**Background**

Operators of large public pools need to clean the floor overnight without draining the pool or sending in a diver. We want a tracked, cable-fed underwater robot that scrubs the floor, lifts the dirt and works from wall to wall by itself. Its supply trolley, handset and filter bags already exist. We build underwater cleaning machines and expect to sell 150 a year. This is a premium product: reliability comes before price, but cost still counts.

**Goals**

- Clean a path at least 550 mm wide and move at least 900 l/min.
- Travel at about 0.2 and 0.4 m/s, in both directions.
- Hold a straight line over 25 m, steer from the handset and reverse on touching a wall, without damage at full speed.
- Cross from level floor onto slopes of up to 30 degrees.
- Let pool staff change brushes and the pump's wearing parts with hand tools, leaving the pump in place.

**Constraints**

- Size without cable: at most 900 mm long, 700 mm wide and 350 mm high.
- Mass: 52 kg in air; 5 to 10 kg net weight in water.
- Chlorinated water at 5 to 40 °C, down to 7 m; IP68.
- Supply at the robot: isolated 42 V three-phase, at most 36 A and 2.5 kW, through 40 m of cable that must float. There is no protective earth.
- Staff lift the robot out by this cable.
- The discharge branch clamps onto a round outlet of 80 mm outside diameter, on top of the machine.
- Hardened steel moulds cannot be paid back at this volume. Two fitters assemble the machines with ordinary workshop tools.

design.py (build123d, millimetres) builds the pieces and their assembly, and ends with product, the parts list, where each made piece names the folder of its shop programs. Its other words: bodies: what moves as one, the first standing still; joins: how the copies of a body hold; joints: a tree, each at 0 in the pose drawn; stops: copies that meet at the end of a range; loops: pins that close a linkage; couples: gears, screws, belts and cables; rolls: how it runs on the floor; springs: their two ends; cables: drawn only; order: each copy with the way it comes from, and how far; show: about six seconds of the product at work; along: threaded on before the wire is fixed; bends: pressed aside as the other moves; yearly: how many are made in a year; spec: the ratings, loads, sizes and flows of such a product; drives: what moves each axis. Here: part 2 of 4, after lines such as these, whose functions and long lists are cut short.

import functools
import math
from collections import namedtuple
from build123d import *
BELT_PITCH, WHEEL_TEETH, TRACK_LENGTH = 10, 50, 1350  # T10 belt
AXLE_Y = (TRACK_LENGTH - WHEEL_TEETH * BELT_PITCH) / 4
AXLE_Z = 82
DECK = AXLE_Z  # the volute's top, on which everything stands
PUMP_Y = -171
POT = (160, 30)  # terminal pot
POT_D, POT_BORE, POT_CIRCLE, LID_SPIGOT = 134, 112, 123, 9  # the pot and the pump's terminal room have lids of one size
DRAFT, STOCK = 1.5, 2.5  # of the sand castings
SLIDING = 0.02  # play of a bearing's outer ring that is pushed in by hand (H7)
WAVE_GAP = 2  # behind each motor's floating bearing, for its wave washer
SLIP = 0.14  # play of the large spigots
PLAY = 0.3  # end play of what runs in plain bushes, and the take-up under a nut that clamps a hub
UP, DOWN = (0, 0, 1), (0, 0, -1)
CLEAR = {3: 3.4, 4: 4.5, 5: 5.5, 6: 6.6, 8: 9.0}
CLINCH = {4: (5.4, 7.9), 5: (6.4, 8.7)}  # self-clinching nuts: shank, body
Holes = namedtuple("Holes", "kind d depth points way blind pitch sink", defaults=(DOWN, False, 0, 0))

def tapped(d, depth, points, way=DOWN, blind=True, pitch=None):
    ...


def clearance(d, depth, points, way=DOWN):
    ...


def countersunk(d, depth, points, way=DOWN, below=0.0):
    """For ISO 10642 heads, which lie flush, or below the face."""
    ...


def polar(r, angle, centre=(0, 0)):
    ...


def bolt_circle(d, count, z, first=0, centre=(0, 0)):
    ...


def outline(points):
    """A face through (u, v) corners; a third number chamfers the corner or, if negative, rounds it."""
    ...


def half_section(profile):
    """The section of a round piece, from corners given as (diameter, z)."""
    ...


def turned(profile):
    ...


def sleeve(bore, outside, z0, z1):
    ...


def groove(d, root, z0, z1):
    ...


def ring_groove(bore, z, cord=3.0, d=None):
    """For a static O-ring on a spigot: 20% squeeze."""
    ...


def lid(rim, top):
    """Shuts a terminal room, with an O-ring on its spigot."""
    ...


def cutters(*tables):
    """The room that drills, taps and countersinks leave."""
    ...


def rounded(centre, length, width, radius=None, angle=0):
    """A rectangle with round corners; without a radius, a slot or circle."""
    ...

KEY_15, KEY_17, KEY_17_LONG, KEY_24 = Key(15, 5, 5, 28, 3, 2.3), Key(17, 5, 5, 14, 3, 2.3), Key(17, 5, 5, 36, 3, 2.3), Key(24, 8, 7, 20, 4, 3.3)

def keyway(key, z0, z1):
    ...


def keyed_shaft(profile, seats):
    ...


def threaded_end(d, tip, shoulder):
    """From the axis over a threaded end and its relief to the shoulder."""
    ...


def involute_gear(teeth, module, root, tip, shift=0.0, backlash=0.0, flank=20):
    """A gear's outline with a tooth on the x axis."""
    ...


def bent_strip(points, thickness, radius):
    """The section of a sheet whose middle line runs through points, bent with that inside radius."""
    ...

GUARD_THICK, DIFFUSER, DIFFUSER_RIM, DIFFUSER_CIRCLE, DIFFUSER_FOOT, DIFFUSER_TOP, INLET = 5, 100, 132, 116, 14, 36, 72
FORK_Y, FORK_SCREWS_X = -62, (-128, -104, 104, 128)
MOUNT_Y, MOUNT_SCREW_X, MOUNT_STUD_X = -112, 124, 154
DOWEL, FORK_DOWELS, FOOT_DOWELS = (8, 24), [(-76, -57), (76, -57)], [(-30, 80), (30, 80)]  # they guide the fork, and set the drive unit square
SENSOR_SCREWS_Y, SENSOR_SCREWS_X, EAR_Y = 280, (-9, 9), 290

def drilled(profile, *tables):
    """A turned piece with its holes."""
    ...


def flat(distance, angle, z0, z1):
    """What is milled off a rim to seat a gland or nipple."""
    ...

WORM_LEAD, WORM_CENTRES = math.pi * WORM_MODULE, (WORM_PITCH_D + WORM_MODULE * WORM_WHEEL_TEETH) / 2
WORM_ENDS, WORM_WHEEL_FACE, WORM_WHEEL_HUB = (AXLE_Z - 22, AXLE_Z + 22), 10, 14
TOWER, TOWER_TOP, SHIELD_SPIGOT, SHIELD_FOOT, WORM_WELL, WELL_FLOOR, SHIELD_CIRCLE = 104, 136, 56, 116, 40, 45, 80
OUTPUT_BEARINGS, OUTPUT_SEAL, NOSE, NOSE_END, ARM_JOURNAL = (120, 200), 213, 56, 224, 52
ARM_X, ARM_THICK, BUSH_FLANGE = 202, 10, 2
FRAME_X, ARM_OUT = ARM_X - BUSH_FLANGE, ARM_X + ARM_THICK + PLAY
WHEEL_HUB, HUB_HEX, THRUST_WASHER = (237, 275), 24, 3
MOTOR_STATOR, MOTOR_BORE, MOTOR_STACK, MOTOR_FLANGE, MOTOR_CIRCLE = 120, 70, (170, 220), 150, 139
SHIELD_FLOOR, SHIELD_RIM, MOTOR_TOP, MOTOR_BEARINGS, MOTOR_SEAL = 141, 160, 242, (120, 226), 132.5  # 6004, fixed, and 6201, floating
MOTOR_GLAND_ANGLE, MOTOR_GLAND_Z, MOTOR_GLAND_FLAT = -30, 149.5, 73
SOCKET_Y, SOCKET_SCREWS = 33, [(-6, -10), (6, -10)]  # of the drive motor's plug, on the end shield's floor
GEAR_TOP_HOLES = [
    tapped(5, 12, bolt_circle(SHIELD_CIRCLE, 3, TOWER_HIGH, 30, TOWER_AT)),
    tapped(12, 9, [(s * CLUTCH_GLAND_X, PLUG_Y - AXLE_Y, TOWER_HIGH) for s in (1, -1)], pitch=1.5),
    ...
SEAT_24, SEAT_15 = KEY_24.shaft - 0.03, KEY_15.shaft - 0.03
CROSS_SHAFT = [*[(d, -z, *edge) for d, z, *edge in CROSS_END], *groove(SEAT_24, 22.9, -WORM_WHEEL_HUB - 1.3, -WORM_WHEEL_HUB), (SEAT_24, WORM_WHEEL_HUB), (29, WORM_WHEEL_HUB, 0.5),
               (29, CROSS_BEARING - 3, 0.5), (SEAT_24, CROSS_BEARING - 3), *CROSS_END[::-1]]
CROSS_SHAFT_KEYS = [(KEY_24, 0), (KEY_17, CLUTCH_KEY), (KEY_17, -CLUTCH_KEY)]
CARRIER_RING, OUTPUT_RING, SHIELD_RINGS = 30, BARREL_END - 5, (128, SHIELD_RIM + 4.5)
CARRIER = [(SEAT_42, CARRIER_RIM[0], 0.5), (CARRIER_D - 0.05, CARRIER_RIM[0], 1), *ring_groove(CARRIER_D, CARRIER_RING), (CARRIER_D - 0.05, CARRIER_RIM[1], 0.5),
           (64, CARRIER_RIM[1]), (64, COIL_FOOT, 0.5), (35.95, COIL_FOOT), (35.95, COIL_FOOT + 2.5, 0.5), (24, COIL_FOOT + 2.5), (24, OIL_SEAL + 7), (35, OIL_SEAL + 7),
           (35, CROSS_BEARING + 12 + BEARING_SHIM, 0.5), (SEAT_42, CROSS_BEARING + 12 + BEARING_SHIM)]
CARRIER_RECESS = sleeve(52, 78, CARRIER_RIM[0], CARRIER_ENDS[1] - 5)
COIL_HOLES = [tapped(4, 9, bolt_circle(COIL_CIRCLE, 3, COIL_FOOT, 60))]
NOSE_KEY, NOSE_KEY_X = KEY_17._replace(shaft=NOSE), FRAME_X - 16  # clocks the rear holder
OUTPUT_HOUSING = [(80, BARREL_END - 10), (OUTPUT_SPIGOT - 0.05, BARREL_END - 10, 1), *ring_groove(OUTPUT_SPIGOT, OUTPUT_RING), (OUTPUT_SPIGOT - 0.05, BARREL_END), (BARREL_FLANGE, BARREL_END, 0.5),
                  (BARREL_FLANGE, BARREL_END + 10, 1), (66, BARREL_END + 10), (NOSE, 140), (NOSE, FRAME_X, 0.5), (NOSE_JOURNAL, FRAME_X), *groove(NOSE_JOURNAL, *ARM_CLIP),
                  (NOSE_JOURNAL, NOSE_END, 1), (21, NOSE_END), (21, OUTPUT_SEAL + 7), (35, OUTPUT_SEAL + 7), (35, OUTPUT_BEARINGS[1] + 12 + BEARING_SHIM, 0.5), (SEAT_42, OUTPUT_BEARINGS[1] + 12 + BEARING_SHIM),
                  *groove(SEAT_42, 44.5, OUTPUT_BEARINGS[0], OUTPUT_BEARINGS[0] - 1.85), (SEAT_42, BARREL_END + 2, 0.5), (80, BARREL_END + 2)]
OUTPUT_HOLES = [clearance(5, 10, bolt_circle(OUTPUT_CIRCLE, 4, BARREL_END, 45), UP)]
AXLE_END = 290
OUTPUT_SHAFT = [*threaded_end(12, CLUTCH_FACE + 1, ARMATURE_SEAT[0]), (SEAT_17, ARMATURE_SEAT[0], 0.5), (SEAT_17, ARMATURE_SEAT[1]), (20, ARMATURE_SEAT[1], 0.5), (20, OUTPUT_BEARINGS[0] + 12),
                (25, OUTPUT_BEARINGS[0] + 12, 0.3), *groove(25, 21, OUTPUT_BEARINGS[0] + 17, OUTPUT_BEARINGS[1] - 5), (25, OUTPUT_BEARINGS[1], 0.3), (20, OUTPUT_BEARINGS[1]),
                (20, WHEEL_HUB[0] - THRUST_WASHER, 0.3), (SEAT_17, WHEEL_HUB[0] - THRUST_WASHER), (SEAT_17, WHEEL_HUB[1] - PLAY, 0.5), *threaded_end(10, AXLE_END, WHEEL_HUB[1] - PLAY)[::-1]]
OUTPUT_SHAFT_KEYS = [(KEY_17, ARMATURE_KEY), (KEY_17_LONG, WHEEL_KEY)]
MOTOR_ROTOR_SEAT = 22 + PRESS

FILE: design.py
MOTOR_SHAFT = [*threaded_end(12, WORM_ENDS[0] - 11, WORM_ENDS[0] + PLAY), (SEAT_15, WORM_ENDS[0] + PLAY, 0.3), (SEAT_15, WORM_ENDS[1] + PLAY, -0.6), (20, WORM_ENDS[1] + PLAY, 0.5), (20, MOTOR_BEARINGS[0] + 12),
               (25, MOTOR_BEARINGS[0] + 12, 0.5), (25, MOTOR_STACK[0] - 2, 0.3), (MOTOR_ROTOR_SEAT, MOTOR_STACK[0] - 2), (MOTOR_ROTOR_SEAT, MOTOR_BEARINGS[1] - 3, 0.8), (17, MOTOR_BEARINGS[1] - 3),
               (17, MOTOR_BEARINGS[1], 0.3), (12, MOTOR_BEARINGS[1]), (12, MOTOR_BEARINGS[1] + 10, 0.5), (0, MOTOR_BEARINGS[1] + 10)]
MOTOR_SHAFT_KEYS = [(KEY_15, AXLE_Z)]
WORM_SPACER = [(20.1, WORM_ENDS[1], 0.3), (25, WORM_ENDS[1], 0.3), (25, MOTOR_BEARINGS[0], 0.3), (20.1, MOTOR_BEARINGS[0], 0.3)]
END_SHIELD = [(42, SHIELD_FOOT, 0.5), (SHIELD_SPIGOT - 0.05, SHIELD_FOOT, 1), *ring_groove(SHIELD_SPIGOT, SHIELD_RINGS[0]), (SHIELD_SPIGOT - 0.05, TOWER_TOP), (MOTOR_FLANGE, TOWER_TOP, 0.5),
              (MOTOR_FLANGE, SHIELD_RIM, 0.5), (MOTOR_STATOR - SLIP, SHIELD_RIM), *ring_groove(MOTOR_STATOR, SHIELD_RINGS[1], d=MOTOR_STATOR - SLIP), (MOTOR_STATOR - SLIP, MOTOR_STACK[0] - 1, 1), (109, MOTOR_STACK[0] - 1),
              (109, SHIELD_FLOOR), (27, SHIELD_FLOOR), (27, MOTOR_SEAL + 7), (35, MOTOR_SEAL + 7), (35, MOTOR_BEARINGS[0] + 12, 0.3), (42, MOTOR_BEARINGS[0] + 12),
              *groove(42, 44.5, MOTOR_BEARINGS[0], MOTOR_BEARINGS[0] - 1.85)]
SHIELD_SCREWS = [(x, y + WORM_CENTRES, SHIELD_FLOOR) for x, y, _ in GEAR_TOP_HOLES[0].points]
SHIELD_HOLES = [clearance(5, SHIELD_FLOOR - TOWER_TOP, SHIELD_SCREWS), tapped(5, 12, bolt_circle(MOTOR_CIRCLE, 3, SHIELD_RIM, 30))]
SOCKET_HOLES = [tapped(3, 6, [(x, y + SOCKET_Y, SHIELD_FLOOR) for x, y in SOCKET_SCREWS])]
SHIELD_GLAND = [tapped(16, MOTOR_GLAND_FLAT - 53, [(*polar(MOTOR_GLAND_FLAT, MOTOR_GLAND_ANGLE), MOTOR_GLAND_Z)], (*polar(-1, MOTOR_GLAND_ANGLE), 0), False, 1.5)]
JACKET_ROOM, JACKET_SEAT = 114, MOTOR_BEARINGS[1] + 10 + WAVE_GAP
JACKET_FLAT, JACKET_FLATS = MOTOR_GLAND_FLAT - 1, [MOTOR_GLAND_ANGLE + 120 * k for k in range(3)]
MOTOR_JACKET = [(MOTOR_STATOR, SHIELD_RIM, 1), (MOTOR_FLANGE, SHIELD_RIM, 0.5), (MOTOR_FLANGE, SHIELD_RIM + 8, 0.5), (128, SHIELD_RIM + 8), (128, MOTOR_TOP, -3), (0, MOTOR_TOP),
                (0, JACKET_SEAT), (32 + SLIDING, JACKET_SEAT), (32 + SLIDING, MOTOR_BEARINGS[1] - 1, 0.5), (JACKET_ROOM, MOTOR_BEARINGS[1] - 1), (JACKET_ROOM, MOTOR_STACK[1]), (MOTOR_STATOR, MOTOR_STACK[1])]
JACKET_RECESS = sleeve(44, JACKET_ROOM, MOTOR_BEARINGS[1] - 1, MOTOR_TOP - 5)
JACKET_HOLES = [clearance(5, 8, bolt_circle(MOTOR_CIRCLE, 3, SHIELD_RIM, 30), UP)]


def make_cross_shaft():
    return keyed_shaft(CROSS_SHAFT, CROSS_SHAFT_KEYS)


def make_bearing_carrier():
    with BuildPart() as carrier:
        add(drilled(CARRIER, *COIL_HOLES))
        revolve(half_section(CARRIER_RECESS), Axis.Z, mode=Mode.SUBTRACT)
    return carrier.part


def make_output_housing():
    with BuildPart() as housing:
        add(keyed_shaft(OUTPUT_HOUSING, [(NOSE_KEY, NOSE_KEY_X)]))
        add(cutters(*OUTPUT_HOLES), mode=Mode.SUBTRACT)
    return housing.part


def make_output_shaft():
    return keyed_shaft(OUTPUT_SHAFT, OUTPUT_SHAFT_KEYS)


def make_motor_shaft():
    return keyed_shaft(MOTOR_SHAFT, MOTOR_SHAFT_KEYS)


def make_worm_spacer():
    return turned(WORM_SPACER)


def make_end_shield():
    with BuildPart() as shield:
        revolve(half_section(END_SHIELD), Axis.Z)
        add(flat(MOTOR_GLAND_FLAT, MOTOR_GLAND_ANGLE, TOWER_TOP, SHIELD_RIM), mode=Mode.SUBTRACT)
        add(cutters(*SHIELD_HOLES, *SOCKET_HOLES, *SHIELD_GLAND), mode=Mode.SUBTRACT)
    return shield.part


def make_motor_jacket():
    with BuildPart() as jacket:
        revolve(half_section(MOTOR_JACKET), Axis.Z)
        revolve(half_section(JACKET_RECESS), Axis.Z, mode=Mode.SUBTRACT)
        add([flat(JACKET_FLAT, angle, SHIELD_RIM, SHIELD_RIM + 8) for angle in JACKET_FLATS], mode=Mode.SUBTRACT)
        add(cutters(*JACKET_HOLES), mode=Mode.SUBTRACT)
    return jacket.part


# ---------------------------------------------------------------- wheels, tracks and brushes
WHEEL_TIP, WHEEL_ROOT, TOOTH_BACKLASH, TOOTH_FLANK = 157.3, 152.1, 1.6, 14.5  # T10, 50 teeth; the gaps are as wide as DIN 7721's form N
WHEEL_MODULE = 3  # involute flanks from a stock hob, shifted out to the root
WHEEL_SHIFT = (WHEEL_ROOT / WHEEL_MODULE - WHEEL_TEETH) / 2 + 1.25
TRACK_MID, TRACK_WIDE, TRACK_PLAY = 261, 50, 1
GUIDE_WIDE, GUIDE_HIGH, GUIDE_FLANK, GUIDE_PLAY, GUIDE_FLOOR = 13, 6.5, 19, 0.25, 1  # the belt's K13 guide runs in a groove of each wheel, and takes the side load
TRACK_X = (TRACK_MID - TRACK_WIDE / 2 - TRACK_PLAY, TRACK_MID + TRACK_WIDE / 2 + TRACK_PLAY)  # between the flange rings
WHEEL_BACK, RING_THICK, RING_SEAT, RING_D = 216, 3, 146, 158
WHEEL_FACE = TRACK_X[1] + RING_THICK
BARB, BARB_FROM = RING_SEAT + 0.9, 1.8  # the flange rings snap behind it
DISH, DISH_FLOOR, WEB_BACK, HUB_D, WEB_HOLE = 126, 266, 258, 40, (12, 43)
BELT_X, BELT_CORD, WHEEL_BELT_D, DRIVER_BELT_D = 223, 6, 140, 48
BUSH_BORE, BUSH_D, BUSH_COLLAR, REAR_BUSH_D = 20, 25, 30, 58
ARM_LENGTH, ARM_EYE, REAR_EYE, BRUSH_D = 129, 52, 72, 92
ARM_SAG, ARM_SWING = -3, 15  # the brushes lie on the floor, follow it as their bristles wear, and give way at the foot of a 30 degree slope
ARM_DROOP = math.degrees(math.asin((AXLE_Z - BRUSH_D / 2) / ARM_LENGTH))
PAD_D, PAD_LONG, PAD_RADIUS = 15, 12, 50
PAD_SHOULDER, PAD_THREAD, PAD_TAPPED = 8, 11, 13  # each rubber pad sits on an ISO 7379 shoulder screw, which takes the arm's push
BRUSH_REACH, BRUSH_DROP = polar(ARM_LENGTH, ARM_DROOP)
BRUSH_Y, BRUSH_Z = AXLE_Y + BRUSH_REACH, AXLE_Z - BRUSH_DROP
PAD_REACH, PAD_DROP = polar(PAD_RADIUS, ARM_DROOP - (ARM_SAG + ARM_SWING) / 2)
CORE_D, HEX, CORE_START, MIDDLE_END, DRIVER_END, BRUSH_END, END_RECESS = 44, 12, 5, 32, 231, 289, 284
CORE_BARE, CORE_SCREW = 15, FRAME_X - 7  # the main brush's outer end has no tufts, and a set screw
TUFT_ROWS, MAIN_TUFTS, END_TUFTS, SPLAYED_TUFTS, SPLAY_X = 14, 17, 4, 10, 312


def belt_groove(rim, pitch_d):
    """A round-bottomed groove in a rim, toward +z."""
    r = BELT_CORD / 2 + 0.1
    root = pitch_d - BELT_CORD
    return [(rim, BELT_X - r), (root, BELT_X - r, 0.05 - r), (root, BELT_X + r, 0.05 - r), (rim, BELT_X + r)]


def guide_section(over, play=0.0, floor=0.0):
    """The belt's guide round a wheel, from that far over the teeth's tips; with play, its groove."""
    side = [(WHEEL_TIP - 2 * deep, GUIDE_WIDE / 2 + play - deep * math.tan(math.radians(GUIDE_FLANK))) for deep in (-over, GUIDE_HIGH + floor)]
    return side + [(d, -z) for d, z in side[::-1]]


def ring_seat(z, way):
    """From the teeth's side over the barb and its lead-in."""
    return [(RING_SEAT, z), (RING_SEAT, z + way * BARB_FROM), (BARB, z + way * BARB_FROM), (BARB, z + way * (BARB_FROM + 0.3)), (RING_SEAT - 0.1, z + way * RING_THICK)]


def wheel_blank(bore):
    return [(bore, WHEEL_BACK), (RING_SEAT - 1, WHEEL_BACK, 1), *belt_groove(RING_SEAT - 1, WHEEL_BELT_D), (RING_SEAT - 1, TRACK_X[0] - RING_THICK - 1), *ring_seat(TRACK_X[0], -1)[-2::-1],
            (WHEEL_TIP, TRACK_X[0]), (WHEEL_TIP, TRACK_X[1]), *ring_seat(TRACK_X[1], 1), (bore, WHEEL_FACE)]


def wheel_section(bore, counterbore=()):
    """As turned, before the dish's cone and the pocket round the hub."""
    hub = [(BUSH_COLLAR + 0.4, WHEEL_HUB[1]), (BUSH_COLLAR + 0.4, WHEEL_HUB[1] - BUSH_FLANGE), (bore, WHEEL_HUB[1] - BUSH_FLANGE, 0.5)] if counterbore else [(bore, WHEEL_HUB[1], 0.5)]
    return [(DISH, WHEEL_BACK, 1), *wheel_blank(bore)[1:-1], (DISH, WHEEL_FACE, -3), (DISH, WHEEL_HUB[1]), *hub, (bore, WHEEL_HUB[0], 0.5), (DISH, WHEEL_HUB[0])]


HUB_BORE, HUB_SEAT = HUB_HEX - 1, HUB_HEX - 0.05  # of the rear wheel, as bored and as broached for its stainless hub
REAR_WHEEL, FRONT_WHEEL = wheel_section(HUB_BORE), wheel_section(BUSH_D, True)
GUIDE_GROOVE = [(d, TRACK_MID + z) for d, z in guide_section(4, GUIDE_PLAY, GUIDE_FLOOR)]
WHEEL_DISH = [(34, WHEEL_HUB[1]), (68, DISH_FLOOR, -12), (DISH, DISH_FLOOR, -3), (DISH, WHEEL_HUB[1])]
WHEEL_POCKET = [(HUB_D, WHEEL_HUB[0]), (DISH, WHEEL_HUB[0]), (DISH, WEB_BACK, -3), (HUB_D, WEB_BACK, -3)]
WEB_HOLES = [Holes("drill", WEB_HOLE[0], DISH_FLOOR - WEB_BACK, [(WEB_HOLE[1], 0, DISH_FLOOR)])]
FLANGE_RING = [(RING_SEAT + 0.1, 0), (RING_D, 0), (RING_D, RING_THICK, 0.5), (BARB + 0.4, RING_THICK), (BARB + 0.4, BARB_FROM - 0.1), (RING_SEAT + 0.1, BARB_FROM - 0.1)]


def toothed_wheel(section):
    with BuildPart() as wheel:
        revolve(half_section(section), Axis.Z)
        with BuildSketch(Plane.XY.offset(TRACK_X[0])):
            Circle(RING_D / 2 + 1)
            add(Rot(0, 0, 180 / WHEEL_TEETH) * involute_gear(WHEEL_TEETH, WHEEL_MODULE, WHEEL_ROOT / 2, WHEEL_TIP / 2 + 0.2, WHEEL_SHIFT, TOOTH_BACKLASH, TOOTH_FLANK), mode=Mode.SUBTRACT)
        extrude(amount=TRACK_X[1] - TRACK_X[0], mode=Mode.SUBTRACT)
        for recess in (GUIDE_GROOVE, WHEEL_DISH, WHEEL_POCKET):
            revolve(half_section(recess), Axis.Z, mode=Mode.SUBTRACT)
    return wheel.part


def make_rear_wheel():
    with BuildPart() as wheel:
        add(toothed_wheel(REAR_WHEEL))
        add(hexagon(HUB_SEAT, *WHEEL_HUB), mode=Mode.SUBTRACT)
    return wheel.part


HUB_SECTION = [(KEY_17.shaft, WHEEL_HUB[0], 0.3), (HUB_HEX + 4, WHEEL_HUB[0], 1), (HUB_HEX + 4, WHEEL_HUB[1], 1), (KEY_17.shaft, WHEEL_HUB[1], 0.3)]


def make_wheel_hub():
    """Takes the key and the nut's clamping force, and turns the wheel by its six flats."""
    with BuildPart() as hub:
        add(hexagon(HUB_HEX, *WHEEL_HUB))
        revolve(half_section(HUB_SECTION), Axis.Z, mode=Mode.INTERSECT)
        add(keyway(KEY_17_LONG, *WHEEL_HUB), mode=Mode.SUBTRACT)
    return hub.part


def make_front_wheel():
    with BuildPart() as wheel:
        add(toothed_wheel(FRONT_WHEEL))
        add(cutters(*WEB_HOLES), mode=Mode.SUBTRACT)
    return wheel.part


def make_flange_ring():
    return turned(FLANGE_RING)


def make_track():
    """Self-tracking T10 belt with a smooth grip backing; its z lies along the axles."""
    straight, turn = 2 * AXLE_Y, WHEEL_TEETH * BELT_PITCH / 2
    tooth = [(0, -2.65), (-2.45, -1.75), (-2.45, 1.75), (0, 2.65)]
    places = []
    for run in (BELT_PITCH * k for k in range(TRACK_LENGTH // BELT_PITCH)):
        lap, run = divmod(run, straight + turn)
        places.append(Rot(0, 0, 180 * lap) * Pos(0, min(run, straight) - AXLE_Y) * Rot(0, 0, 180 * max(run - straight, 0) / turn) * Pos(WHEEL_TIP / 2, 0))
    with BuildPart() as track:
        with BuildSketch():
            SlotCenterToCenter(straight, 2 * AXLE_Z, rotation=90)
            Polygon(*[(place * Pos(*corner)).position for place in places for corner in tooth], align=None, mode=Mode.SUBTRACT)
        extrude(amount=TRACK_WIDE / 2, both=True)
        sweep(half_section(guide_section(0.5)), path=rounded((0, 0), straight + WHEEL_TIP, WHEEL_TIP, angle=90).wire())
    return track.part


def make_brush_belt():
    """Round cord, from the wheel at the origin to the driver on the x axis."""
    big, small = WHEEL_BELT_D / 2, DRIVER_BELT_D / 2
    leave = math.degrees(math.acos((big - small) / ARM_LENGTH))
    with BuildPart() as belt:
        with BuildLine() as path:
            Line(polar(big, leave), polar(small, leave, (ARM_LENGTH, 0)))
            ThreePointArc(polar(small, leave, (ARM_LENGTH, 0)), (ARM_LENGTH + small, 0), polar(small, -leave, (ARM_LENGTH, 0)))
            Line(polar(small, -leave, (ARM_LENGTH, 0)), polar(big, -leave))
            ThreePointArc(polar(big, -leave), (-big, 0), polar(big, leave))
        with BuildSketch(Plane(path.wire() @ 0, z_dir=path.wire() % 0)):
            Circle(BELT_CORD / 2)
        sweep(path=path.wire())
    return belt.part


def bush(bore, d, collar):
    return [(bore, 0, 0.3), (collar, 0, 0.3), (collar, BUSH_FLANGE), (d + 0.1, BUSH_FLANGE), (d + 0.1, BUSH_FLANGE + ARM_THICK, 0.5), (bore, BUSH_FLANGE + ARM_THICK, 0.3)]


BUSH, REAR_BUSH = bush(BUSH_BORE, BUSH_D, BUSH_COLLAR), bush(ARM_JOURNAL, REAR_BUSH_D, REAR_BUSH_D + 6)
JOURNAL = BUSH_BORE - 0.3
BLOCK_X, BLOCK_TOP, BLOCK_REACH = FRAME_X - 32, 37, 74  # the fork's ends and the rear holders, from the axle
FRAME_MID = (BLOCK_X + FRAME_X) / 2
STUB_SEAT, STUB_NECK = 18, 16
STUB_AXLE = [(0, BLOCK_X), (STUB_SEAT - 0.03, BLOCK_X, 1), *groove(STUB_SEAT - 0.03, STUB_NECK, FRAME_MID - 4.5, FRAME_MID + 4.5), (STUB_SEAT - 0.03, FRAME_X), (JOURNAL, FRAME_X, 0.3), (JOURNAL, ARM_OUT),
             (28, ARM_OUT, 0.5), (28, WHEEL_HUB[0] - BUSH_FLANGE - PLAY, 0.5), (JOURNAL, WHEEL_HUB[0] - BUSH_FLANGE - PLAY), (JOURNAL, WHEEL_HUB[1] + PLAY, 0.5),
             *threaded_end(10, AXLE_END, WHEEL_HUB[1] + PLAY)[::-1]]
DRIVER = [(HEX, FRAME_X - PLAY), (JOURNAL, FRAME_X - PLAY, 0.5), (JOURNAL, ARM_OUT), (ARM_EYE, ARM_OUT, 0.5), *belt_groove(ARM_EYE, DRIVER_BELT_D), (ARM_EYE, DRIVER_END, 2), (HEX, DRIVER_END)]
SHAFT_ENDS = (MIDDLE_END, END_RECESS - 0.5)
SHAFT_HOLES = [tapped(6, 16, [(0, 0, SHAFT_ENDS[0])], UP), tapped(6, 16, [(0, 0, SHAFT_ENDS[1])])]
# Each middle piece carries its screw as a stud. Held by a pin, it lets the clamping shaft be screwed out from the side, which frees the brushes
MIDDLE_FLOOR = MIDDLE_END - 12
PIN_HOLES = [Holes("drill", 2.5, 7.5, [(12, 0, 3.5)], (-1, 0, 0))]
MIDDLE_SHAFT = [(10.5, -18, 0.3), (13.85, -18, 0.8), (13.85, 1), (24, 1, 0.5), (24, MIDDLE_END, 0.5), (6, MIDDLE_END), (6, MIDDLE_FLOOR), (10.5, MIDDLE_FLOOR)]
MIDDLE_BEARING = [(14, 1, 0.8), (24, 1, 0.5), (24, MIDDLE_END, 0.5), (6, MIDDLE_END), (6, MIDDLE_FLOOR), (14, MIDDLE_FLOOR)]


def make_bush():
    return turned(BUSH)


def make_rear_bush():
    return turned(REAR_BUSH)


def make_stub_axle():
    return turned(STUB_AXLE)


def hexagon(across, z0, z1):
    with BuildPart() as bar:
        with BuildSketch(Plane.XY.offset(z0)):
            RegularPolygon(across / 2, 6, major_radius=False)
        extrude(amount=z1 - z0)
    return bar.part


def make_driver():
    with BuildPart() as driver:
        revolve(half_section(DRIVER), Axis.Z)
        add(hexagon(HEX + 0.1, FRAME_X - 1, DRIVER_END + 1), mode=Mode.SUBTRACT)
    return driver.part


def make_clamping_shaft():
    with BuildPart() as shaft:
        add(hexagon(HEX, *SHAFT_ENDS))
        add(cutters(*SHAFT_HOLES), mode=Mode.SUBTRACT)
    return shaft.part


def make_middle_shaft():
    return drilled(MIDDLE_SHAFT, *PIN_HOLES)


def make_middle_bearing():
    return drilled(MIDDLE_BEARING, *PIN_HOLES)


def arm_outline(eye):
    leave = math.degrees(math.acos((eye - ARM_EYE) / 2 / ARM_LENGTH))
    near, far = [polar(eye / 2, s * leave) for s in (1, -1)], [polar(ARM_EYE / 2, s * leave, (ARM_LENGTH, 0)) for s in (1, -1)]
    with BuildSketch() as sketch:
        with BuildLine():
            ThreePointArc(near[0], (-eye / 2, 0), near[1])
            Line(near[1], far[1])
            ThreePointArc(far[1], (ARM_LENGTH + ARM_EYE / 2, 0), far[0])
            Line(far[0], near[0])
        make_face()
    return sketch.sketch


def pad_slot():
    """The rubber pad meets its ends."""
    with BuildSketch() as sketch:
        SlotArc(Edge.make_three_point_arc(*[polar(PAD_RADIUS, k * ((ARM_SWING - ARM_SAG) / 2 - 0.2)) for k in (-1, 0, 1)]), PAD_D + 0.4)
    return sketch.sketch


def brush_arm(eye, pivot):
    with BuildPart() as arm:
        with BuildSketch():
            add(arm_outline(eye))
            add(pad_slot(), mode=Mode.SUBTRACT)
            Circle(pivot / 2, mode=Mode.SUBTRACT)
            with Locations((ARM_LENGTH, 0)):
                Circle(BUSH_D / 2, mode=Mode.SUBTRACT)
        extrude(amount=ARM_THICK / 2, both=True)
    return arm.part


def make_front_arm():
    return brush_arm(ARM_EYE, BUSH_D)


def make_rear_arm():
    return brush_arm(REAR_EYE, REAR_BUSH_D)


def brush_core(section, z0, z1):
    with BuildPart() as core:
        revolve(half_section(section), Axis.Z)
        add(hexagon(HEX + 0.1, z0, z1), mode=Mode.SUBTRACT)
    return core.part


CORE_SCREW_HOLES = [tapped(5, (CORE_D - HEX) / 2, [(0, CORE_D / 2, CORE_SCREW)], (0, -1, 0), False)]


def make_main_core():
    with BuildPart() as core:
        add(brush_core([(24.2, CORE_START), (CORE_D, CORE_START, 1), (CORE_D, FRAME_X - PLAY, 1), (0, FRAME_X - PLAY), (0, MIDDLE_END), (24.2, MIDDLE_END)], 0, FRAME_X))
        add(cutters(*CORE_SCREW_HOLES), mode=Mode.SUBTRACT)
    return core.part


def make_end_core():
    return brush_core([(0, DRIVER_END), (CORE_D, DRIVER_END, 1), (CORE_D, BRUSH_END, 1), (20, BRUSH_END), (20, END_RECESS), (0, END_RECESS)], DRIVER_END, BRUSH_END)


def tuft(lean, root=2.3, tip=4.1):
    """A bundle of bristles that stands on the core at z = 0 and leans toward +z."""
    slope = math.radians(lean)
    length = (BRUSH_D / 2 - tip * abs(math.sin(slope)) - CORE_D / 2) / math.cos(slope)
    way = Vector(math.cos(slope), 0, math.sin(slope))
    with BuildPart() as bundle:
        add(Solid.make_cone(root, tip, length + 4, Plane(Vector(CORE_D / 2, 0, 0) - way * 4, z_dir=way)))
        Cylinder(CORE_D / 2, 40, rotation=(0, 0, 180), mode=Mode.SUBTRACT)
    return bundle.part.solid()


def tuft_rows(bundle, first, last, count):
    step = (last - first) / (count - 0.5)
    return [Rot(0, 0, 360 * row / TUFT_ROWS) * Pos(0, 0, first + step * (k + row % 2 / 2)) * bundle for row in range(TUFT_ROWS) for k in range(count)]


def make_main_tufts():
    return Compound(tuft_rows(tuft(-8), CORE_START + 4.5, FRAME_X - CORE_BARE, MAIN_TUFTS))


def make_end_tufts():
    lean = math.degrees(math.atan2(SPLAY_X - BRUSH_END + 6, (BRUSH_D - CORE_D) / 2 - 3))
    splayed = [Rot(0, 0, 360 * k / SPLAYED_TUFTS) * Pos(0, 0, BRUSH_END - 6) * tuft(lean, 2, 3.8) for k in range(SPLAYED_TUFTS)]
    return Compound(tuft_rows(tuft(0), DRIVER_END + 4.5, BRUSH_END - 15, END_TUFTS) + splayed)


# ---------------------------------------------------------------- fork and holders; their origins lie on the axles
FORK_BEAM, FORK_HIGH, FORK_SEAT = 32, 20, 290
SLACK, TENSION = 6, 3  # the fork slides back to let the tracks off, and forward to tighten them
JACK_Z, JACK_SCREW = 8, 25
BRACKET_SCREWS = (40, 62)
FRONT_ANODES = (-56, 56)
HOLDER_STUD, HOLDER_CLAMP, HOLDER_JAW, SLIT = 68, 46, 16, 3
FORK_BEAM_Y = FORK_Y + AXLE_Y
FORK_HOLES = [tapped(6, 17, [(s * FRAME_MID, -u, BLOCK_TOP) for s in (1, -1) for u in BRACKET_SCREWS]),
              tapped(6, 13, [(x, FORK_BEAM_Y, FORK_HIGH) for x in FRONT_ANODES])]
FORK_END_HOLES = [h for s in (1, -1) for h in (Holes("ream", STUB_SEAT, FRAME_X - BLOCK_X + 0.5, [(s * FRAME_X, 0, 0)], (-s, 0, 0), sink=STUB_SEAT + 0.6),
                                               tapped(6, PAD_TAPPED, [(s * FRAME_X, -PAD_REACH, -PAD_DROP)], (-s, 0, 0)),
                                               tapped(8, BLOCK_TOP - STUB_SEAT / 2 + 1, [(s * FRAME_MID, 0, BLOCK_TOP)], blind=False))]
JACK_HOLES = [tapped(6, 14, [(x, FORK_BEAM_Y - FORK_BEAM / 2, JACK_Z) for x, _ in FORK_DOWELS], (0, 1, 0), False)]


def fork_outline():
    inner, outer, front, back = BLOCK_X + 3, FRAME_X - 4, FORK_BEAM_Y - FORK_BEAM / 2, FORK_BEAM_Y + FORK_BEAM / 2
    half = [(inner, front, -12), (inner, 10), (outer, 10), (outer, back, -30)]
    return outline(half + [(-x, *rest) for x, *rest in half[::-1]])


def fork_casting(stock=0.0):
    with BuildPart() as fork:
        extrude(fork_outline(), FORK_HIGH, taper=DRAFT)
        if stock:
            extrude(rounded((0, FORK_BEAM_Y), FORK_SEAT, FORK_BEAM, 3), stock, dir=DOWN, taper=DRAFT)
            extrude(Pos(0, 0, FORK_HIGH) * rounded((0, FORK_BEAM_Y), FORK_SEAT, FORK_BEAM - 2, 3), stock, dir=UP, taper=DRAFT)
        for side in (1, -1):
            block = outline([(side * BLOCK_X, -BLOCK_REACH, -6), (side * (FRAME_X + 3.5), -BLOCK_REACH, -3), (side * (FRAME_X + 3.5), 24, -3), (side * BLOCK_X, 24, -6)])
            extrude(block, BLOCK_TOP + stock, dir=UP, taper=DRAFT)
            extrude(block, 21, dir=DOWN, taper=DRAFT)
    return fork.part


def fork_slots():
    slots = [(x, FORK_Y, CLEAR[8]) for x in FORK_SCREWS_X] + [(x, y, DOWEL[0] + 0.2) for x, y in FORK_DOWELS]
    return [rounded((x, y + AXLE_Y + (TENSION - SLACK) / 2), wide + SLACK + TENSION, wide, angle=90) for x, y, wide in slots]


def make_fork():
    with BuildPart() as fork:
        add(fork_casting())
        Box(2 * FRAME_X, 400, 100, mode=Mode.INTERSECT)
        with BuildSketch():
            add(fork_slots())
        extrude(amount=FORK_HIGH, mode=Mode.SUBTRACT)
        add(cutters(*FORK_HOLES, *FORK_END_HOLES, *JACK_HOLES), mode=Mode.SUBTRACT)
    return fork.part


# The holder lies flat: x toward the bumper, y up, z along the axle.
HOLDER_HALF = (FRAME_X - BLOCK_X) / 2
HOLDER_PAD_HOLES = [tapped(6, PAD_TAPPED, [(PAD_REACH, -PAD_DROP, s * HOLDER_HALF)], (0, 0, -s)) for s in (1, -1)]
HOLDER_EDGE_HOLES = [tapped(6, 17, [(u, BLOCK_TOP, 0) for u in BRACKET_SCREWS], (0, -1, 0)),
                     clearance(8, HOLDER_JAW - SLIT / 2, [(-HOLDER_STUD, HOLDER_JAW, 0)], (0, -1, 0)),
                     clearance(6, HOLDER_JAW - SLIT / 2, [(-HOLDER_CLAMP, HOLDER_JAW, 0)], (0, -1, 0)),
                     tapped(6, HOLDER_JAW - SLIT / 2, [(-HOLDER_CLAMP, -HOLDER_JAW, 0)], (0, 1, 0), False)]


def holder_outline():
    nose, jaw = -HOLDER_STUD - 12, -HOLDER_CLAMP - 9
    return outline([(BLOCK_REACH, BLOCK_TOP, -4), (-24, BLOCK_TOP, -14), (-38, HOLDER_JAW, -6.5), (nose, HOLDER_JAW, -4), (nose, SLIT / 2), (jaw, SLIT / 2, -6.5), (jaw, -HOLDER_JAW, -3),
                    (-38, -HOLDER_JAW, -6.5), (-24, -BLOCK_TOP, -14), (24, -BLOCK_TOP, -14), (40, -21, -8), (BLOCK_REACH, -21, -8)])


def make_rear_holder():
    with BuildPart() as holder:
        with BuildSketch():
            add(holder_outline())
            Circle(NOSE / 2, mode=Mode.SUBTRACT)
            Rectangle(HOLDER_STUD + 12, SLIT, align=(Align.MAX, Align.CENTER), mode=Mode.SUBTRACT)
        extrude(amount=HOLDER_HALF, both=True)
        add(keyway(NOSE_KEY, -HOLDER_HALF, HOLDER_HALF), mode=Mode.SUBTRACT)
        add(cutters(*HOLDER_PAD_HOLES, *HOLDER_EDGE_HOLES), mode=Mode.SUBTRACT)
    return holder.part


# ---------------------------------------------------------------- bottom plate, rails and skirts
PLATE_Z, PLATE, PLATE_BEND, PLATE_FLANGE = 16, 3, 4, 46
PLATE_X, PLATE_Y, WING_Y, END_X, RAIL_Z = 286, 280, 135, 198, 33
SIDE_THICK, SIDE_FROM, SIDE_TO, SIDE_GAP = 2, 14, 153, 81.5
SIDE_RAIL, SIDE_SCREWS_Y = (264, 22, 5), (-108, -36, 36, 108)
SLIDE_WIDE, SLIDE_THICK, SLIDE_GROOVE = 46, 10, (14, 4.5)
SLIDE_SCREWS_OFF, SLIDE_SCREWS_Y, SLIDE_SINK = 15, (-105, -35, 35, 105), 1.5  # inboard of the groove
SKIRT, STRIP, SKIRT_SCREWS_X = 3, 2, (-170, -85, 0, 85, 170)
FLOOR_BRUSH, FLOOR_BRUSH_AT, FLOOR_BRUSH_SCREWS_X = (52, 24, 6), (208, -80), (-12, 12)  # fixed strip brushes, for the floor beside the arms
STUDS = [(s * MOUNT_STUD_X, MOUNT_Y) for s in (1, -1)] + [(s * FRAME_MID, AXLE_Y - HOLDER_STUD) for s in (1, -1)]
PLATE_TOP = PLATE_Z + PLATE
POT_FLOOR, POT_TOP, LID_TOP = 28, 76, 84
POT_SCREWS = bolt_circle(POT_CIRCLE, 3, PLATE_Z, 30, POT)
PLATE_CUT_HOLES = [(p, CLEAR[8]) for p in STUDS] + [(p[:2], CLEAR[5]) for p in POT_SCREWS] + [((0, PUMP_Y), DIFFUSER_RIM + 4)]
SIDE_HOLES = {s: Holes("drill", CLINCH[4][0], PLATE, [(s * PLATE_X, y, RAIL_Z) for y in SIDE_SCREWS_Y], (-s, 0, 0)) for s in (1, -1)}
END_HOLES = {s: Holes("drill", CLINCH[5][0], PLATE, [(x, s * PLATE_Y, RAIL_Z) for x in SKIRT_SCREWS_X], (0, -s, 0)) for s in (-1, 1)}
SLIDE_HOLES = Holes("drill", CLINCH[5][0], PLATE, [(s * (TRACK_MID - SLIDE_SCREWS_OFF), y, PLATE_Z) for s in (1, -1) for y in SLIDE_SCREWS_Y], UP)
FLOOR_BRUSH_HOLES = Holes("drill", CLINCH[5][0], PLATE, [(s * FLOOR_BRUSH_AT[0] + x, FLOOR_BRUSH_AT[1], PLATE_Z) for s in (1, -1) for x in FLOOR_BRUSH_SCREWS_X], UP)


def plate_cross(x, y):
    """Seen from above, x and y to the ends of its four arms."""
    quarter = [(x, WING_Y), (END_X, WING_Y, -10), (END_X, y)]
    half = quarter + [(-u, *rest) for u, *rest in quarter[::-1]]
    return outline(half + [(-u, -v, *rest) for u, v, *rest in half])


def make_bottom_plate():
    setback, middle = PLATE_BEND + PLATE, PLATE_Z + PLATE / 2
    lip = lambda at: bent_strip([(at - setback - 1, middle), (at - PLATE / 2, middle), (at - PLATE / 2, PLATE_FLANGE)], PLATE, PLATE_BEND)
    with BuildPart() as plate:
        with BuildSketch(Plane.XY.offset(PLATE_Z)):
            add(plate_cross(PLATE_X - setback - 1, PLATE_Y - setback - 1))
            for centre, d in PLATE_CUT_HOLES:
                with Locations(centre):
                    Circle(d / 2, mode=Mode.SUBTRACT)
        extrude(amount=PLATE)
        for turn, at, half in [(0, PLATE_X, WING_Y), (180, PLATE_X, WING_Y), (90, PLATE_Y, END_X), (270, PLATE_Y, END_X)]:
            extrude(Rot(0, 0, turn) * (Plane.XZ * lip(at)), half, both=True)
        add(cutters(*SIDE_HOLES.values(), *END_HOLES.values(), SLIDE_HOLES, FLOOR_BRUSH_HOLES), mode=Mode.SUBTRACT)
    return plate.part


def make_side_plate():
    """Lies flat: x along the robot, y up."""
    with BuildPart() as plate:
        with BuildSketch() as sketch:
            add(outline([(-AXLE_Y, SIDE_FROM), (AXLE_Y, SIDE_FROM), (AXLE_Y, SIDE_TO), (-AXLE_Y, SIDE_TO)]))
            with Locations((-AXLE_Y, AXLE_Z), (AXLE_Y, AXLE_Z)):
                Circle(SIDE_GAP, mode=Mode.SUBTRACT)
            fillet(sketch.vertices(), 1.5)
            with Locations(*[(y, RAIL_Z) for y in SIDE_SCREWS_Y]):
                Circle(CLEAR[4] / 2, mode=Mode.SUBTRACT)
        extrude(amount=SIDE_THICK)
    return plate.part


SIDE_RAIL_HOLES = [countersunk(4, SIDE_RAIL[2], [(y, 0, SIDE_RAIL[2]) for y in SIDE_SCREWS_Y])]
SLIDE_RAIL_HOLES = [countersunk(5, SLIDE_THICK, [(y, -SLIDE_SCREWS_OFF, SLIDE_THICK) for y in SLIDE_SCREWS_Y], below=SLIDE_SINK)]
SLIDE_RAMP = 3


def make_side_rail():
    with BuildPart() as rail:
        with BuildSketch():
            RectangleRounded(*SIDE_RAIL[:2], 2)
        extrude(amount=SIDE_RAIL[2])
        add(cutters(*SIDE_RAIL_HOLES), mode=Mode.SUBTRACT)
    return rail.part

def make_slide_rail():
    """Bears on the track's lower run, astride its guide; its sole is up."""
    with BuildPart() as rail:
        Box(2 * WING_Y, SLIDE_WIDE, SLIDE_THICK, align=(Align.CENTER, Align.CENTER, Align.MIN))
        chamfer(rail.edges().filter_by(Axis.Y).group_by(Axis.Z)[-1], SLIDE_RAMP)
        with Locations((0, 0, SLIDE_THICK)):
            Box(2 * WING_Y, *SLIDE_GROOVE, align=(Align.CENTER, Align.CENTER, Align.MAX), mode=Mode.SUBTRACT)
        add(cutters(*SLIDE_RAIL_HOLES), mode=Mode.SUBTRACT)
    return rail.part


def end_strip(z0, z1, thickness):
    """Lies flat: x across the robot, y up."""
    with BuildPart() as strip:
        with BuildSketch():
            with Locations((0, (z0 + z1) / 2)):
                RectangleRounded(2 * END_X, z1 - z0, 2)
            with Locations(*[(x, RAIL_Z) for x in SKIRT_SCREWS_X]):
                Circle(CLEAR[5] / 2, mode=Mode.SUBTRACT)
        extrude(amount=thickness)
    return strip.part


def make_skirt():
    return end_strip(4, PLATE_FLANGE, SKIRT)


def make_clamp_strip():
    return end_strip(RAIL_Z - 9, RAIL_Z + 9, STRIP)


def make_strip_brush():
    """Lies on its back; its bristles are up."""
    long, wide, thick = FLOOR_BRUSH
    with BuildPart() as brush:
        with BuildSketch():
            RectangleRounded(long, wide, 3)
        extrude(amount=thick)
        with BuildSketch(Plane.XY.offset(thick)):
            with Locations(*[(4.6 * (k - (count - 1) / 2), y) for y, count in ((-8.5, 10), (8.5, 11)) for k in range(count)]):
                Circle(2.1)
        extrude(amount=PLATE_Z - thick)
        add(cutters(countersunk(5, thick, [(x, 0, thick) for x in FLOOR_BRUSH_SCREWS_X])), mode=Mode.SUBTRACT)
    return brush.part


THREADED_BLOCK = [(8, 0), (20, 0, 0.5), (20, 28, 1), (8, 28)]
MOUNT_THICK, CHASSIS_STUD = 10, (34, 80)  # from z, length


def make_threaded_block():
    return turned(THREADED_BLOCK)


def make_mounting_block():
    span = MOUNT_STUD_X - MOUNT_SCREW_X
    with BuildPart() as block:
        with BuildSketch():
            RectangleRounded(span + 26, 30, 5)
            with Locations((-span / 2, 0), (span / 2, 0)):
                Circle(CLEAR[8] / 2, mode=Mode.SUBTRACT)
        extrude(amount=MOUNT_THICK)
    return block.part


# ---------------------------------------------------------------- bumpers; drawn for the rear, with the robot's y and z
RAIL_Y, RAIL_HEIGHTS, RAIL_WALL, RAIL_FRONT, RAIL_ROOF, RAIL_LIP = (352, 392), (140, 170), 3, 4, 4, 3
RAIL_END, RAIL_TUBE, RAIL_EAR = 291, 250, 387
ROLLER_X, ROLLER_Y, ROLLER_D = 278, 378.5, 46  # just behind the buffer's face
BUFFER_Z, BUFFER_PROUD, BUFFER_SCREW_X, BUFFER_SINK = (149, 167), 10, 237, 0.4
STROKE, POST_Y, POST_D, SPRING_OFF, SPRING_D, SPRING_POCKET = 14, 365, 16, 16, 12, 15
CUSHION_D, CUSHION_LONG, CUSHION_SEAT = 12, 20, 3  # met after 9 of the stroke; takes a wall at 0.4 m/s
SENSOR_GAP = 2  # at the end of the stroke. The reed is set by its nuts to close after 3; a knock on one corner moves the magnet 4.5
SKEW = 20
SENSOR_Z, SENSOR_Y, HOLDER_Y, HOLDER_THICK, HOLDER_WIDE = sum(RAIL_HEIGHTS) / 2, (273, 309), 296, 3, 32
BRACKET_WIDE, BRACKET_THICK, BRACKET_BEND, BRACKET_KNEE, BRACKET_SLOPE, BRACKET_END = 36, 8, 12, 313, 20, 380
BRACKET_Z = AXLE_Z + BLOCK_TOP
TAB_TOP = RAIL_HEIGHTS[0] - 1
RAIL_ROOM = (RAIL_Y[0] + RAIL_WALL, RAIL_Y[1] - RAIL_FRONT, RAIL_HEIGHTS[0] + RAIL_WALL, RAIL_HEIGHTS[1] - RAIL_ROOF)
RAIL_MID, BUFFER_MID = sum(RAIL_ROOM[2:]) / 2, sum(BUFFER_Z) / 2
RAIL_SECTION = [(RAIL_Y[0], RAIL_HEIGHTS[0]), (RAIL_Y[1], RAIL_HEIGHTS[0]), (RAIL_Y[1], BUFFER_Z[0] - RAIL_WALL), (RAIL_Y[1] + RAIL_LIP, BUFFER_Z[0] - RAIL_WALL), (RAIL_Y[1] + RAIL_LIP, BUFFER_Z[0]),
                (RAIL_Y[1], BUFFER_Z[0]), (RAIL_Y[1], BUFFER_Z[1]), (RAIL_Y[1] + RAIL_LIP, BUFFER_Z[1]), (RAIL_Y[1] + RAIL_LIP, RAIL_HEIGHTS[1], -1.5), (RAIL_Y[0], RAIL_HEIGHTS[1], -1)]
RAIL_HOLLOW = [(RAIL_ROOM[0], RAIL_ROOM[2]), (RAIL_ROOM[1], RAIL_ROOM[2]), (RAIL_ROOM[1], RAIL_ROOM[3]), (RAIL_ROOM[0], RAIL_ROOM[3])]
ROLLER_HOLES = [clearance(6, RAIL_ROOF, [(s * ROLLER_X, ROLLER_Y, RAIL_ROOM[3]) for s in (1, -1)], UP)]
RAIL_WALL_HOLES = [tapped(4, RAIL_FRONT, [(s * BUFFER_SCREW_X, RAIL_Y[1], BUFFER_MID) for s in (1, -1)], (0, -1, 0), False),
                   clearance(5, RAIL_WALL, [(0, RAIL_Y[0], SENSOR_Z)], (0, 1, 0)),
                   Holes("drill", 10, RAIL_FRONT, [(0, RAIL_Y[1], SENSOR_Z)], (0, -1, 0))]  # for the plunger's screw
BUFFER_HOLES = [countersunk(4, BUFFER_PROUD, [(s * BUFFER_SCREW_X, RAIL_Y[1] + BUFFER_PROUD, BUFFER_MID) for s in (1, -1)], (0, -1, 0), BUFFER_SINK)]
BUFFER_SECTION = [(RAIL_Y[1], BUFFER_Z[0] + 0.1), (RAIL_Y[1] + BUFFER_PROUD, BUFFER_Z[0] + 0.1, -4), (RAIL_Y[1] + BUFFER_PROUD, BUFFER_Z[1] - 0.1, -4), (RAIL_Y[1], BUFFER_Z[1] - 0.1)]


def rail_slots():
    return [rounded((s * FRAME_MID, POST_Y + STROKE / 2), POST_D + STROKE + 1, POST_D + 0.6, angle=90) for s in (1, -1)]


def rail_ear_trim(side):
    """What is cut off the top wall ahead of a roller."""
    return outline([(side * RAIL_TUBE, RAIL_Y[1] + 10), (side * RAIL_TUBE, RAIL_EAR, -4.5), (side * RAIL_END, RAIL_EAR, -7), (side * RAIL_END, RAIL_EAR - 12),
                    (side * (RAIL_END + 10), RAIL_EAR - 12), (side * (RAIL_END + 10), RAIL_Y[1] + 10)])


def rail_roller_room(side):
    return outline([(side * RAIL_TUBE, RAIL_Y[1] + 10), (side * RAIL_TUBE, RAIL_ROOM[0], -4.5), (side * (RAIL_END + 10), RAIL_ROOM[0]), (side * (RAIL_END + 10), RAIL_Y[1] + 10)])


def make_bumper_rail():
    with BuildPart() as rail:
        with BuildSketch(Plane.YZ):
            add(outline(RAIL_SECTION))
            add(outline(RAIL_HOLLOW), mode=Mode.SUBTRACT)
        extrude(amount=RAIL_END, both=True)
        with BuildSketch(Plane.XY.offset(RAIL_HEIGHTS[0])):
            add(rail_slots())
        extrude(amount=RAIL_WALL, mode=Mode.SUBTRACT)
        for side in (1, -1):
            extrude(Pos(0, 0, RAIL_ROOM[3]) * rail_roller_room(side), 40, dir=DOWN, mode=Mode.SUBTRACT)
            extrude(Pos(0, 0, RAIL_ROOM[3]) * rail_ear_trim(side), 10, dir=UP, mode=Mode.SUBTRACT)
        add(cutters(*ROLLER_HOLES, *RAIL_WALL_HOLES), mode=Mode.SUBTRACT)
    return rail.part


def make_buffer():
    with BuildPart() as strip:
        extrude(Plane.YZ * outline(BUFFER_SECTION), RAIL_TUBE, both=True)
        add(cutters(*BUFFER_HOLES), mode=Mode.SUBTRACT)
    return strip.part


# The slide block has its origin on its screw, half way up.
BLOCK_SIDES, BLOCK_ENDS, BLOCK_HALF = (-SPRING_OFF - 10, SPRING_OFF + 10), (RAIL_ROOM[0] - POST_Y, RAIL_ROOM[1] - STROKE - POST_Y), (RAIL_ROOM[3] - RAIL_ROOM[2]) / 2 - 0.2
BLOCK_POCKETS = [(-SPRING_OFF, SPRING_D + 1, SPRING_POCKET), (SPRING_OFF, CUSHION_D + 2.5, SPRING_POCKET - CUSHION_SEAT), (SPRING_OFF, CUSHION_D - 0.4, SPRING_POCKET)]  # x, diameter, depth
BLOCK_HOLES = [tapped(8, 2 * BLOCK_HALF, [(0, 0, BLOCK_HALF)], blind=False)]
SPRING_FITTED, SPRING_FREE, SPRING_WIRE, SPRING_COILS = SPRING_POCKET + STROKE, 39, 1.0, 7
POST = sleeve(8.5, POST_D, TAB_TOP, RAIL_MID - BLOCK_HALF)
ROLLER_FOOT = RAIL_ROOM[3] - 18
ROLLER = [(10, ROLLER_FOOT + 0.2, 0.3), (ROLLER_D, ROLLER_FOOT + 0.2, -2.5), (ROLLER_D, RAIL_ROOM[3] - 0.4, -2.5), (10, RAIL_ROOM[3] - 0.4, 0.3)]
ROLLER_SLEEVE = [(6.2, ROLLER_FOOT - 2), (16, ROLLER_FOOT - 2, 0.3), (16, ROLLER_FOOT), (9.8, ROLLER_FOOT), (9.8, RAIL_ROOM[3], 0.3), (6.2, RAIL_ROOM[3])]
PLUNGER_LENGTH = RAIL_Y[0] - SENSOR_Y[1] - STROKE - SENSOR_GAP
MAGNET_FOOT = PLUNGER_LENGTH - 3.5  # the epoxy covers the magnet
PLUNGER = [(0, 0), (12, 0, 0.3), (12, PLUNGER_LENGTH, 0.5), (8.1, PLUNGER_LENGTH), (8.1, MAGNET_FOOT), (0, MAGNET_FOOT)]
PLUNGER_HOLES = [tapped(5, 11, [(0, 0, 0)], UP)]
BRACKET_RISE = TAB_TOP - BRACKET_Z - BRACKET_THICK
BRACKET_LINE = [(AXLE_Y + BRACKET_SCREWS[0] - SKEW - 12, 0), (BRACKET_KNEE, 0), (BRACKET_KNEE + BRACKET_RISE / math.tan(math.radians(BRACKET_SLOPE)), BRACKET_RISE), (BRACKET_END, BRACKET_RISE)]
BRACKET_HOLES = [clearance(8, BRACKET_THICK, [(0, POST_Y, TAB_TOP)])]
HOLDER_LINE = [(SENSOR_SCREWS_Y - 8, DECK + HOLDER_THICK / 2), (HOLDER_Y - HOLDER_THICK / 2, DECK + HOLDER_THICK / 2), (HOLDER_Y - HOLDER_THICK / 2, SENSOR_Z)]
SENSOR_HOLE = 12.5


def make_slide_block():
    with BuildPart() as block:
        with BuildSketch():
            add(outline([(BLOCK_SIDES[i], BLOCK_ENDS[k], -2) for i, k in ((0, 0), (1, 0), (1, 1), (0, 1))]))
        extrude(amount=BLOCK_HALF, both=True)
        for x, d, deep in BLOCK_POCKETS:
            with BuildSketch(Plane((x, BLOCK_ENDS[1], 0), z_dir=(0, -1, 0))):
                Circle(d / 2)
            extrude(amount=deep, mode=Mode.SUBTRACT)
        add(cutters(*BLOCK_HOLES), mode=Mode.SUBTRACT)
    return block.part


def make_return_spring():
    return turned(sleeve(SPRING_D - 2 * SPRING_WIRE, SPRING_D, 0, SPRING_FITTED))


def make_post():
    return turned(POST)


def make_roller():
    return turned(ROLLER)


def make_roller_sleeve():
    return turned(ROLLER_SLEEVE)


def make_plunger():
    return drilled(PLUNGER, *PLUNGER_HOLES)


def bracket_slot():
    inner, outer = AXLE_Y + BRACKET_SCREWS[0] - SKEW - 3.3, AXLE_Y + BRACKET_SCREWS[1] + 3.3
    return rounded((0, (inner + outer) / 2), outer - inner, BRACKET_THICK, angle=90)


def make_bumper_bracket():
    with BuildPart() as bracket:
        extrude(Plane.YZ * Pos(0, BRACKET_Z + BRACKET_THICK / 2) * bent_strip(BRACKET_LINE, BRACKET_THICK, BRACKET_BEND), BRACKET_WIDE / 2, both=True)
        extrude(Pos(0, 0, BRACKET_Z) * bracket_slot(), BRACKET_THICK, dir=UP, mode=Mode.SUBTRACT)
        add(cutters(*BRACKET_HOLES), mode=Mode.SUBTRACT)
    return bracket.part


def make_sensor_holder():
    with BuildPart() as holder:
        extrude(Plane.YZ * bent_strip(HOLDER_LINE, HOLDER_THICK, HOLDER_THICK * 1.5), HOLDER_WIDE / 2, both=True)
        with Locations(Plane((0, HOLDER_Y - HOLDER_THICK / 2, SENSOR_Z), z_dir=(0, 1, 0))):
            Cylinder(HOLDER_WIDE / 2, HOLDER_THICK)
            Cylinder(SENSOR_HOLE / 2, HOLDER_THICK, mode=Mode.SUBTRACT)
        add(cutters(clearance(5, HOLDER_THICK, [(x, SENSOR_SCREWS_Y, DECK) for x in SENSOR_SCREWS_X], UP)), mode=Mode.SUBTRACT)
    return holder.part


# ---------------------------------------------------------------- terminal pot and clutch board
BOARD, BOARD_AT, BOARD_SPACER, BOARD_THICK = (74, 50), (0, -13), 6, 1.6
BOARD_HOLES = [(x, y) for x in (-32.5, 32.5) for y in (-20.5, 20.5)]
STRIP_Y, STRIP_SCREWS_X = 23.5, (-35, 35)
# thread, place on the lid: floating cable, pump, drive motor, two clutches, two sensors
LID_GLANDS = [(25, (-13, 29)), (20, (22, 27)), (16, (-36, 5)), (12, (30, -20)), (12, (-30, -20)), (12, (11, -33)), (12, (-11, -33))]
# keyed plugs on the board: supply, steering and sensor lines, then one under each small gland
BOARD_PLUGS = {"J1": (-14, 18), "J2": (14, 18), **{f"J{k}": (x - BOARD_AT[0], y - BOARD_AT[1]) for k, (_, (x, y)) in enumerate(LID_GLANDS[3:], 3)}}
TERMINAL_POT = [(0, PLATE_TOP), (POT_D, PLATE_TOP, 0.5), *groove(POT_D, POT_BORE + 8, 36, 58), (POT_D, POT_TOP, 0.5), (POT_BORE, POT_TOP, 1), (POT_BORE, POT_FLOOR), (0, POT_FLOOR)]
POT_HOLES = [tapped(5, 12, bolt_circle(POT_CIRCLE, 4, POT_TOP)),
             tapped(3, 6, [(x + BOARD_AT[0], y + BOARD_AT[1], POT_FLOOR) for x, y in BOARD_HOLES] + [(x, STRIP_Y, POT_FLOOR) for x in STRIP_SCREWS_X])]
POT_FOOT_HOLES = [tapped(5, 11, [(x - POT[0], y - POT[1], PLATE_TOP) for x, y, _ in POT_SCREWS], UP)]
POT_LID = lid(POT_TOP, LID_TOP)
LID_HOLES = [clearance(5, LID_TOP - POT_TOP, bolt_circle(POT_CIRCLE, 4, LID_TOP)),
             *[tapped(d, LID_TOP - POT_TOP, [(*p, LID_TOP) for size, p in LID_GLANDS if size == d], blind=False, pitch=1.5) for d in (25, 20, 16, 12)]]


def make_terminal_pot():
    return drilled(TERMINAL_POT, *POT_HOLES, *POT_FOOT_HOLES)


def make_pot_lid():
    return drilled(POT_LID, *LID_HOLES)


def make_clutch_board():
    with BuildPart() as board:
        with BuildSketch():
            RectangleRounded(*BOARD, 3)
            with Locations(*BOARD_HOLES):
                Circle(1.6, mode=Mode.SUBTRACT)
        extrude(amount=BOARD_THICK)
    return board.part


# ---------------------------------------------------------------- bought parts
def screw(kind, d, length):
    """ISO 4762 cap, ISO 7380 button, ISO 10642 countersunk or ISO 4026 set screw."""
    cap, button, key = {3: (5.5, 5.7, 2.5), 4: (7, 7.6, 3), 5: (8.5, 9.5, 4), 6: (10, 10.5, 5), 8: (13, 14, 6)}[d]
    head, top, key = {"cap": ([(d, 0), (cap, 0), (cap, d, d / 10)], d, key),
                      "button": ([(d, 0), (button, 0), (button, 0.1 * d), (0.85 * button, 0.35 * d), (0.8 * d, 0.55 * d)], 0.55 * d, 0.62 * d),
                      "sunk": ([(d, -0.62 * d), (2.24 * d, 0)], 0, 0.62 * d), "set": ([(d, 0)], 0, d / 2)}[kind]
    with BuildPart() as piece:
        revolve(half_section([(0, -length), (d, -length, 0.5), *head, (0, top)]), Axis.Z)
        add(hexagon(key, top - 0.4 * d, top), mode=Mode.SUBTRACT)
    return piece.part


def nut(d, high, crown=0.0, dome=False):
    """A hexagon nut; with a crown, its nylon insert or dome."""
    across = {6: 10, 8: 13, 10: 16, 12: 18}[d]
    if dome:
        top = [(0.95 * across, high), (0.95 * across, high + crown, -0.45 * across), (0, high + crown), (0, 1.2 * d), (d, 1.2 * d)]
    else:
        top = [(0.94 * across, high), (0.94 * across, high + crown, -1.2), (d, high + crown)] if crown else [(d, high)]
    with BuildPart() as piece:
        revolve(half_section([(d, 0), (across, 0), (1.16 * across, 0.06 * across), (1.16 * across, high - 0.06 * across), (across, high), *top]), Axis.Z)
        add(hexagon(across, 0, high + crown), mode=Mode.INTERSECT)
    return piece.part


def stud(d, length):
    return turned([(0, -length), (d, -length, 0.6), (d, 0), (0, 0)])


def make_pad_screw():
    """ISO 7379; its shoulder stands on z = 0."""
    head, top = 13, PAD_LONG + 5.5
    with BuildPart() as piece:
        revolve(half_section([(0, -PAD_THREAD), (6, -PAD_THREAD, 0.5), (6, 0), (PAD_SHOULDER, 0), (PAD_SHOULDER, PAD_LONG), (head, PAD_LONG), (head, top, 0.6), (0, top)]), Axis.Z)
        add(hexagon(4, top - 3.3, top), mode=Mode.SUBTRACT)
    return piece.part


def clinch_nut(d):
    shank, body = CLINCH[d]
    return turned([(d, -0.9), (shank, -0.9), (shank, 0), (body, 0), (body, 2), (d, 2)])


def ring(bore, outside, high):
    return turned(sleeve(bore, outside, 0, high))


def bearing(bore, outside, wide):
    """The inner ring with its raceway, and the outer one, which holds the seals and the row of balls."""
    race, near, far = bore + 0.32 * (outside - bore), 0.3 * wide, 0.7 * wide
    return (turned([(bore, 0), (race, 0), *groove(race, race - 3, near, far), (race, wide), (bore, wide)]),
            turned([(race + 0.6, 0.3), (outside - 5, 0.3), (outside - 5, 0), (outside, 0, 0.3), (outside, wide, 0.3), (outside - 5, wide), (outside - 5, wide - 0.3), (race + 0.6, wide - 0.3),
                    *groove(race + 0.6, race - 2.4, far - 0.1, near + 0.1)]))


def o_ring(bore, cord):
    with BuildPart() as piece:
        Torus((bore + cord) / 2, cord / 2)
    return piece.part


def lip_seal(shaft, outside, wide=7):
    """To the sizes of DIN 3760; its open side looks to -z."""
    return turned([(outside - 3, 0), (outside, 0), (outside, wide), (shaft + 1.5, wide), (shaft - 0.3, 2), (shaft + 1, 1), (shaft + 4, 1), (shaft + 4, wide - 2), (outside - 3, wide - 2)])


def v_ring(shaft):
    """Its lip bears on the face at z = 0."""
    return turned([(0.96 * shaft, 2), (shaft + 3, 2), (shaft + 7.5, -0.4), (shaft + 9, -0.4), (shaft + 5, 3), (shaft + 8, 3), (shaft + 7, 6.5), (0.96 * shaft, 6.5)])


def wave_washer(outside, wide=2.5, thick=0.4):
    height = lambda angle: (WAVE_GAP + 0.2 - thick) * (1 + math.cos(math.radians(3 * angle))) / 2 - 0.1
    rims = [Edge.make_spline([(*polar(r, angle), height(angle)) for angle in range(0, 360, 15)], periodic=True) for r in (outside / 2 - wide, outside / 2)]
    with BuildPart() as washer:
        extrude(Face.make_surface_from_curves(*rims), thick, dir=UP)
    return washer.part


def circlip(seat, width, thick):
    """DIN 471 or, with a negative width, DIN 472."""
    with BuildPart() as clip:
        revolve(half_section(sleeve(seat, seat + 2 * width, 0, thick)), Axis.Z, 335)
    return clip.part
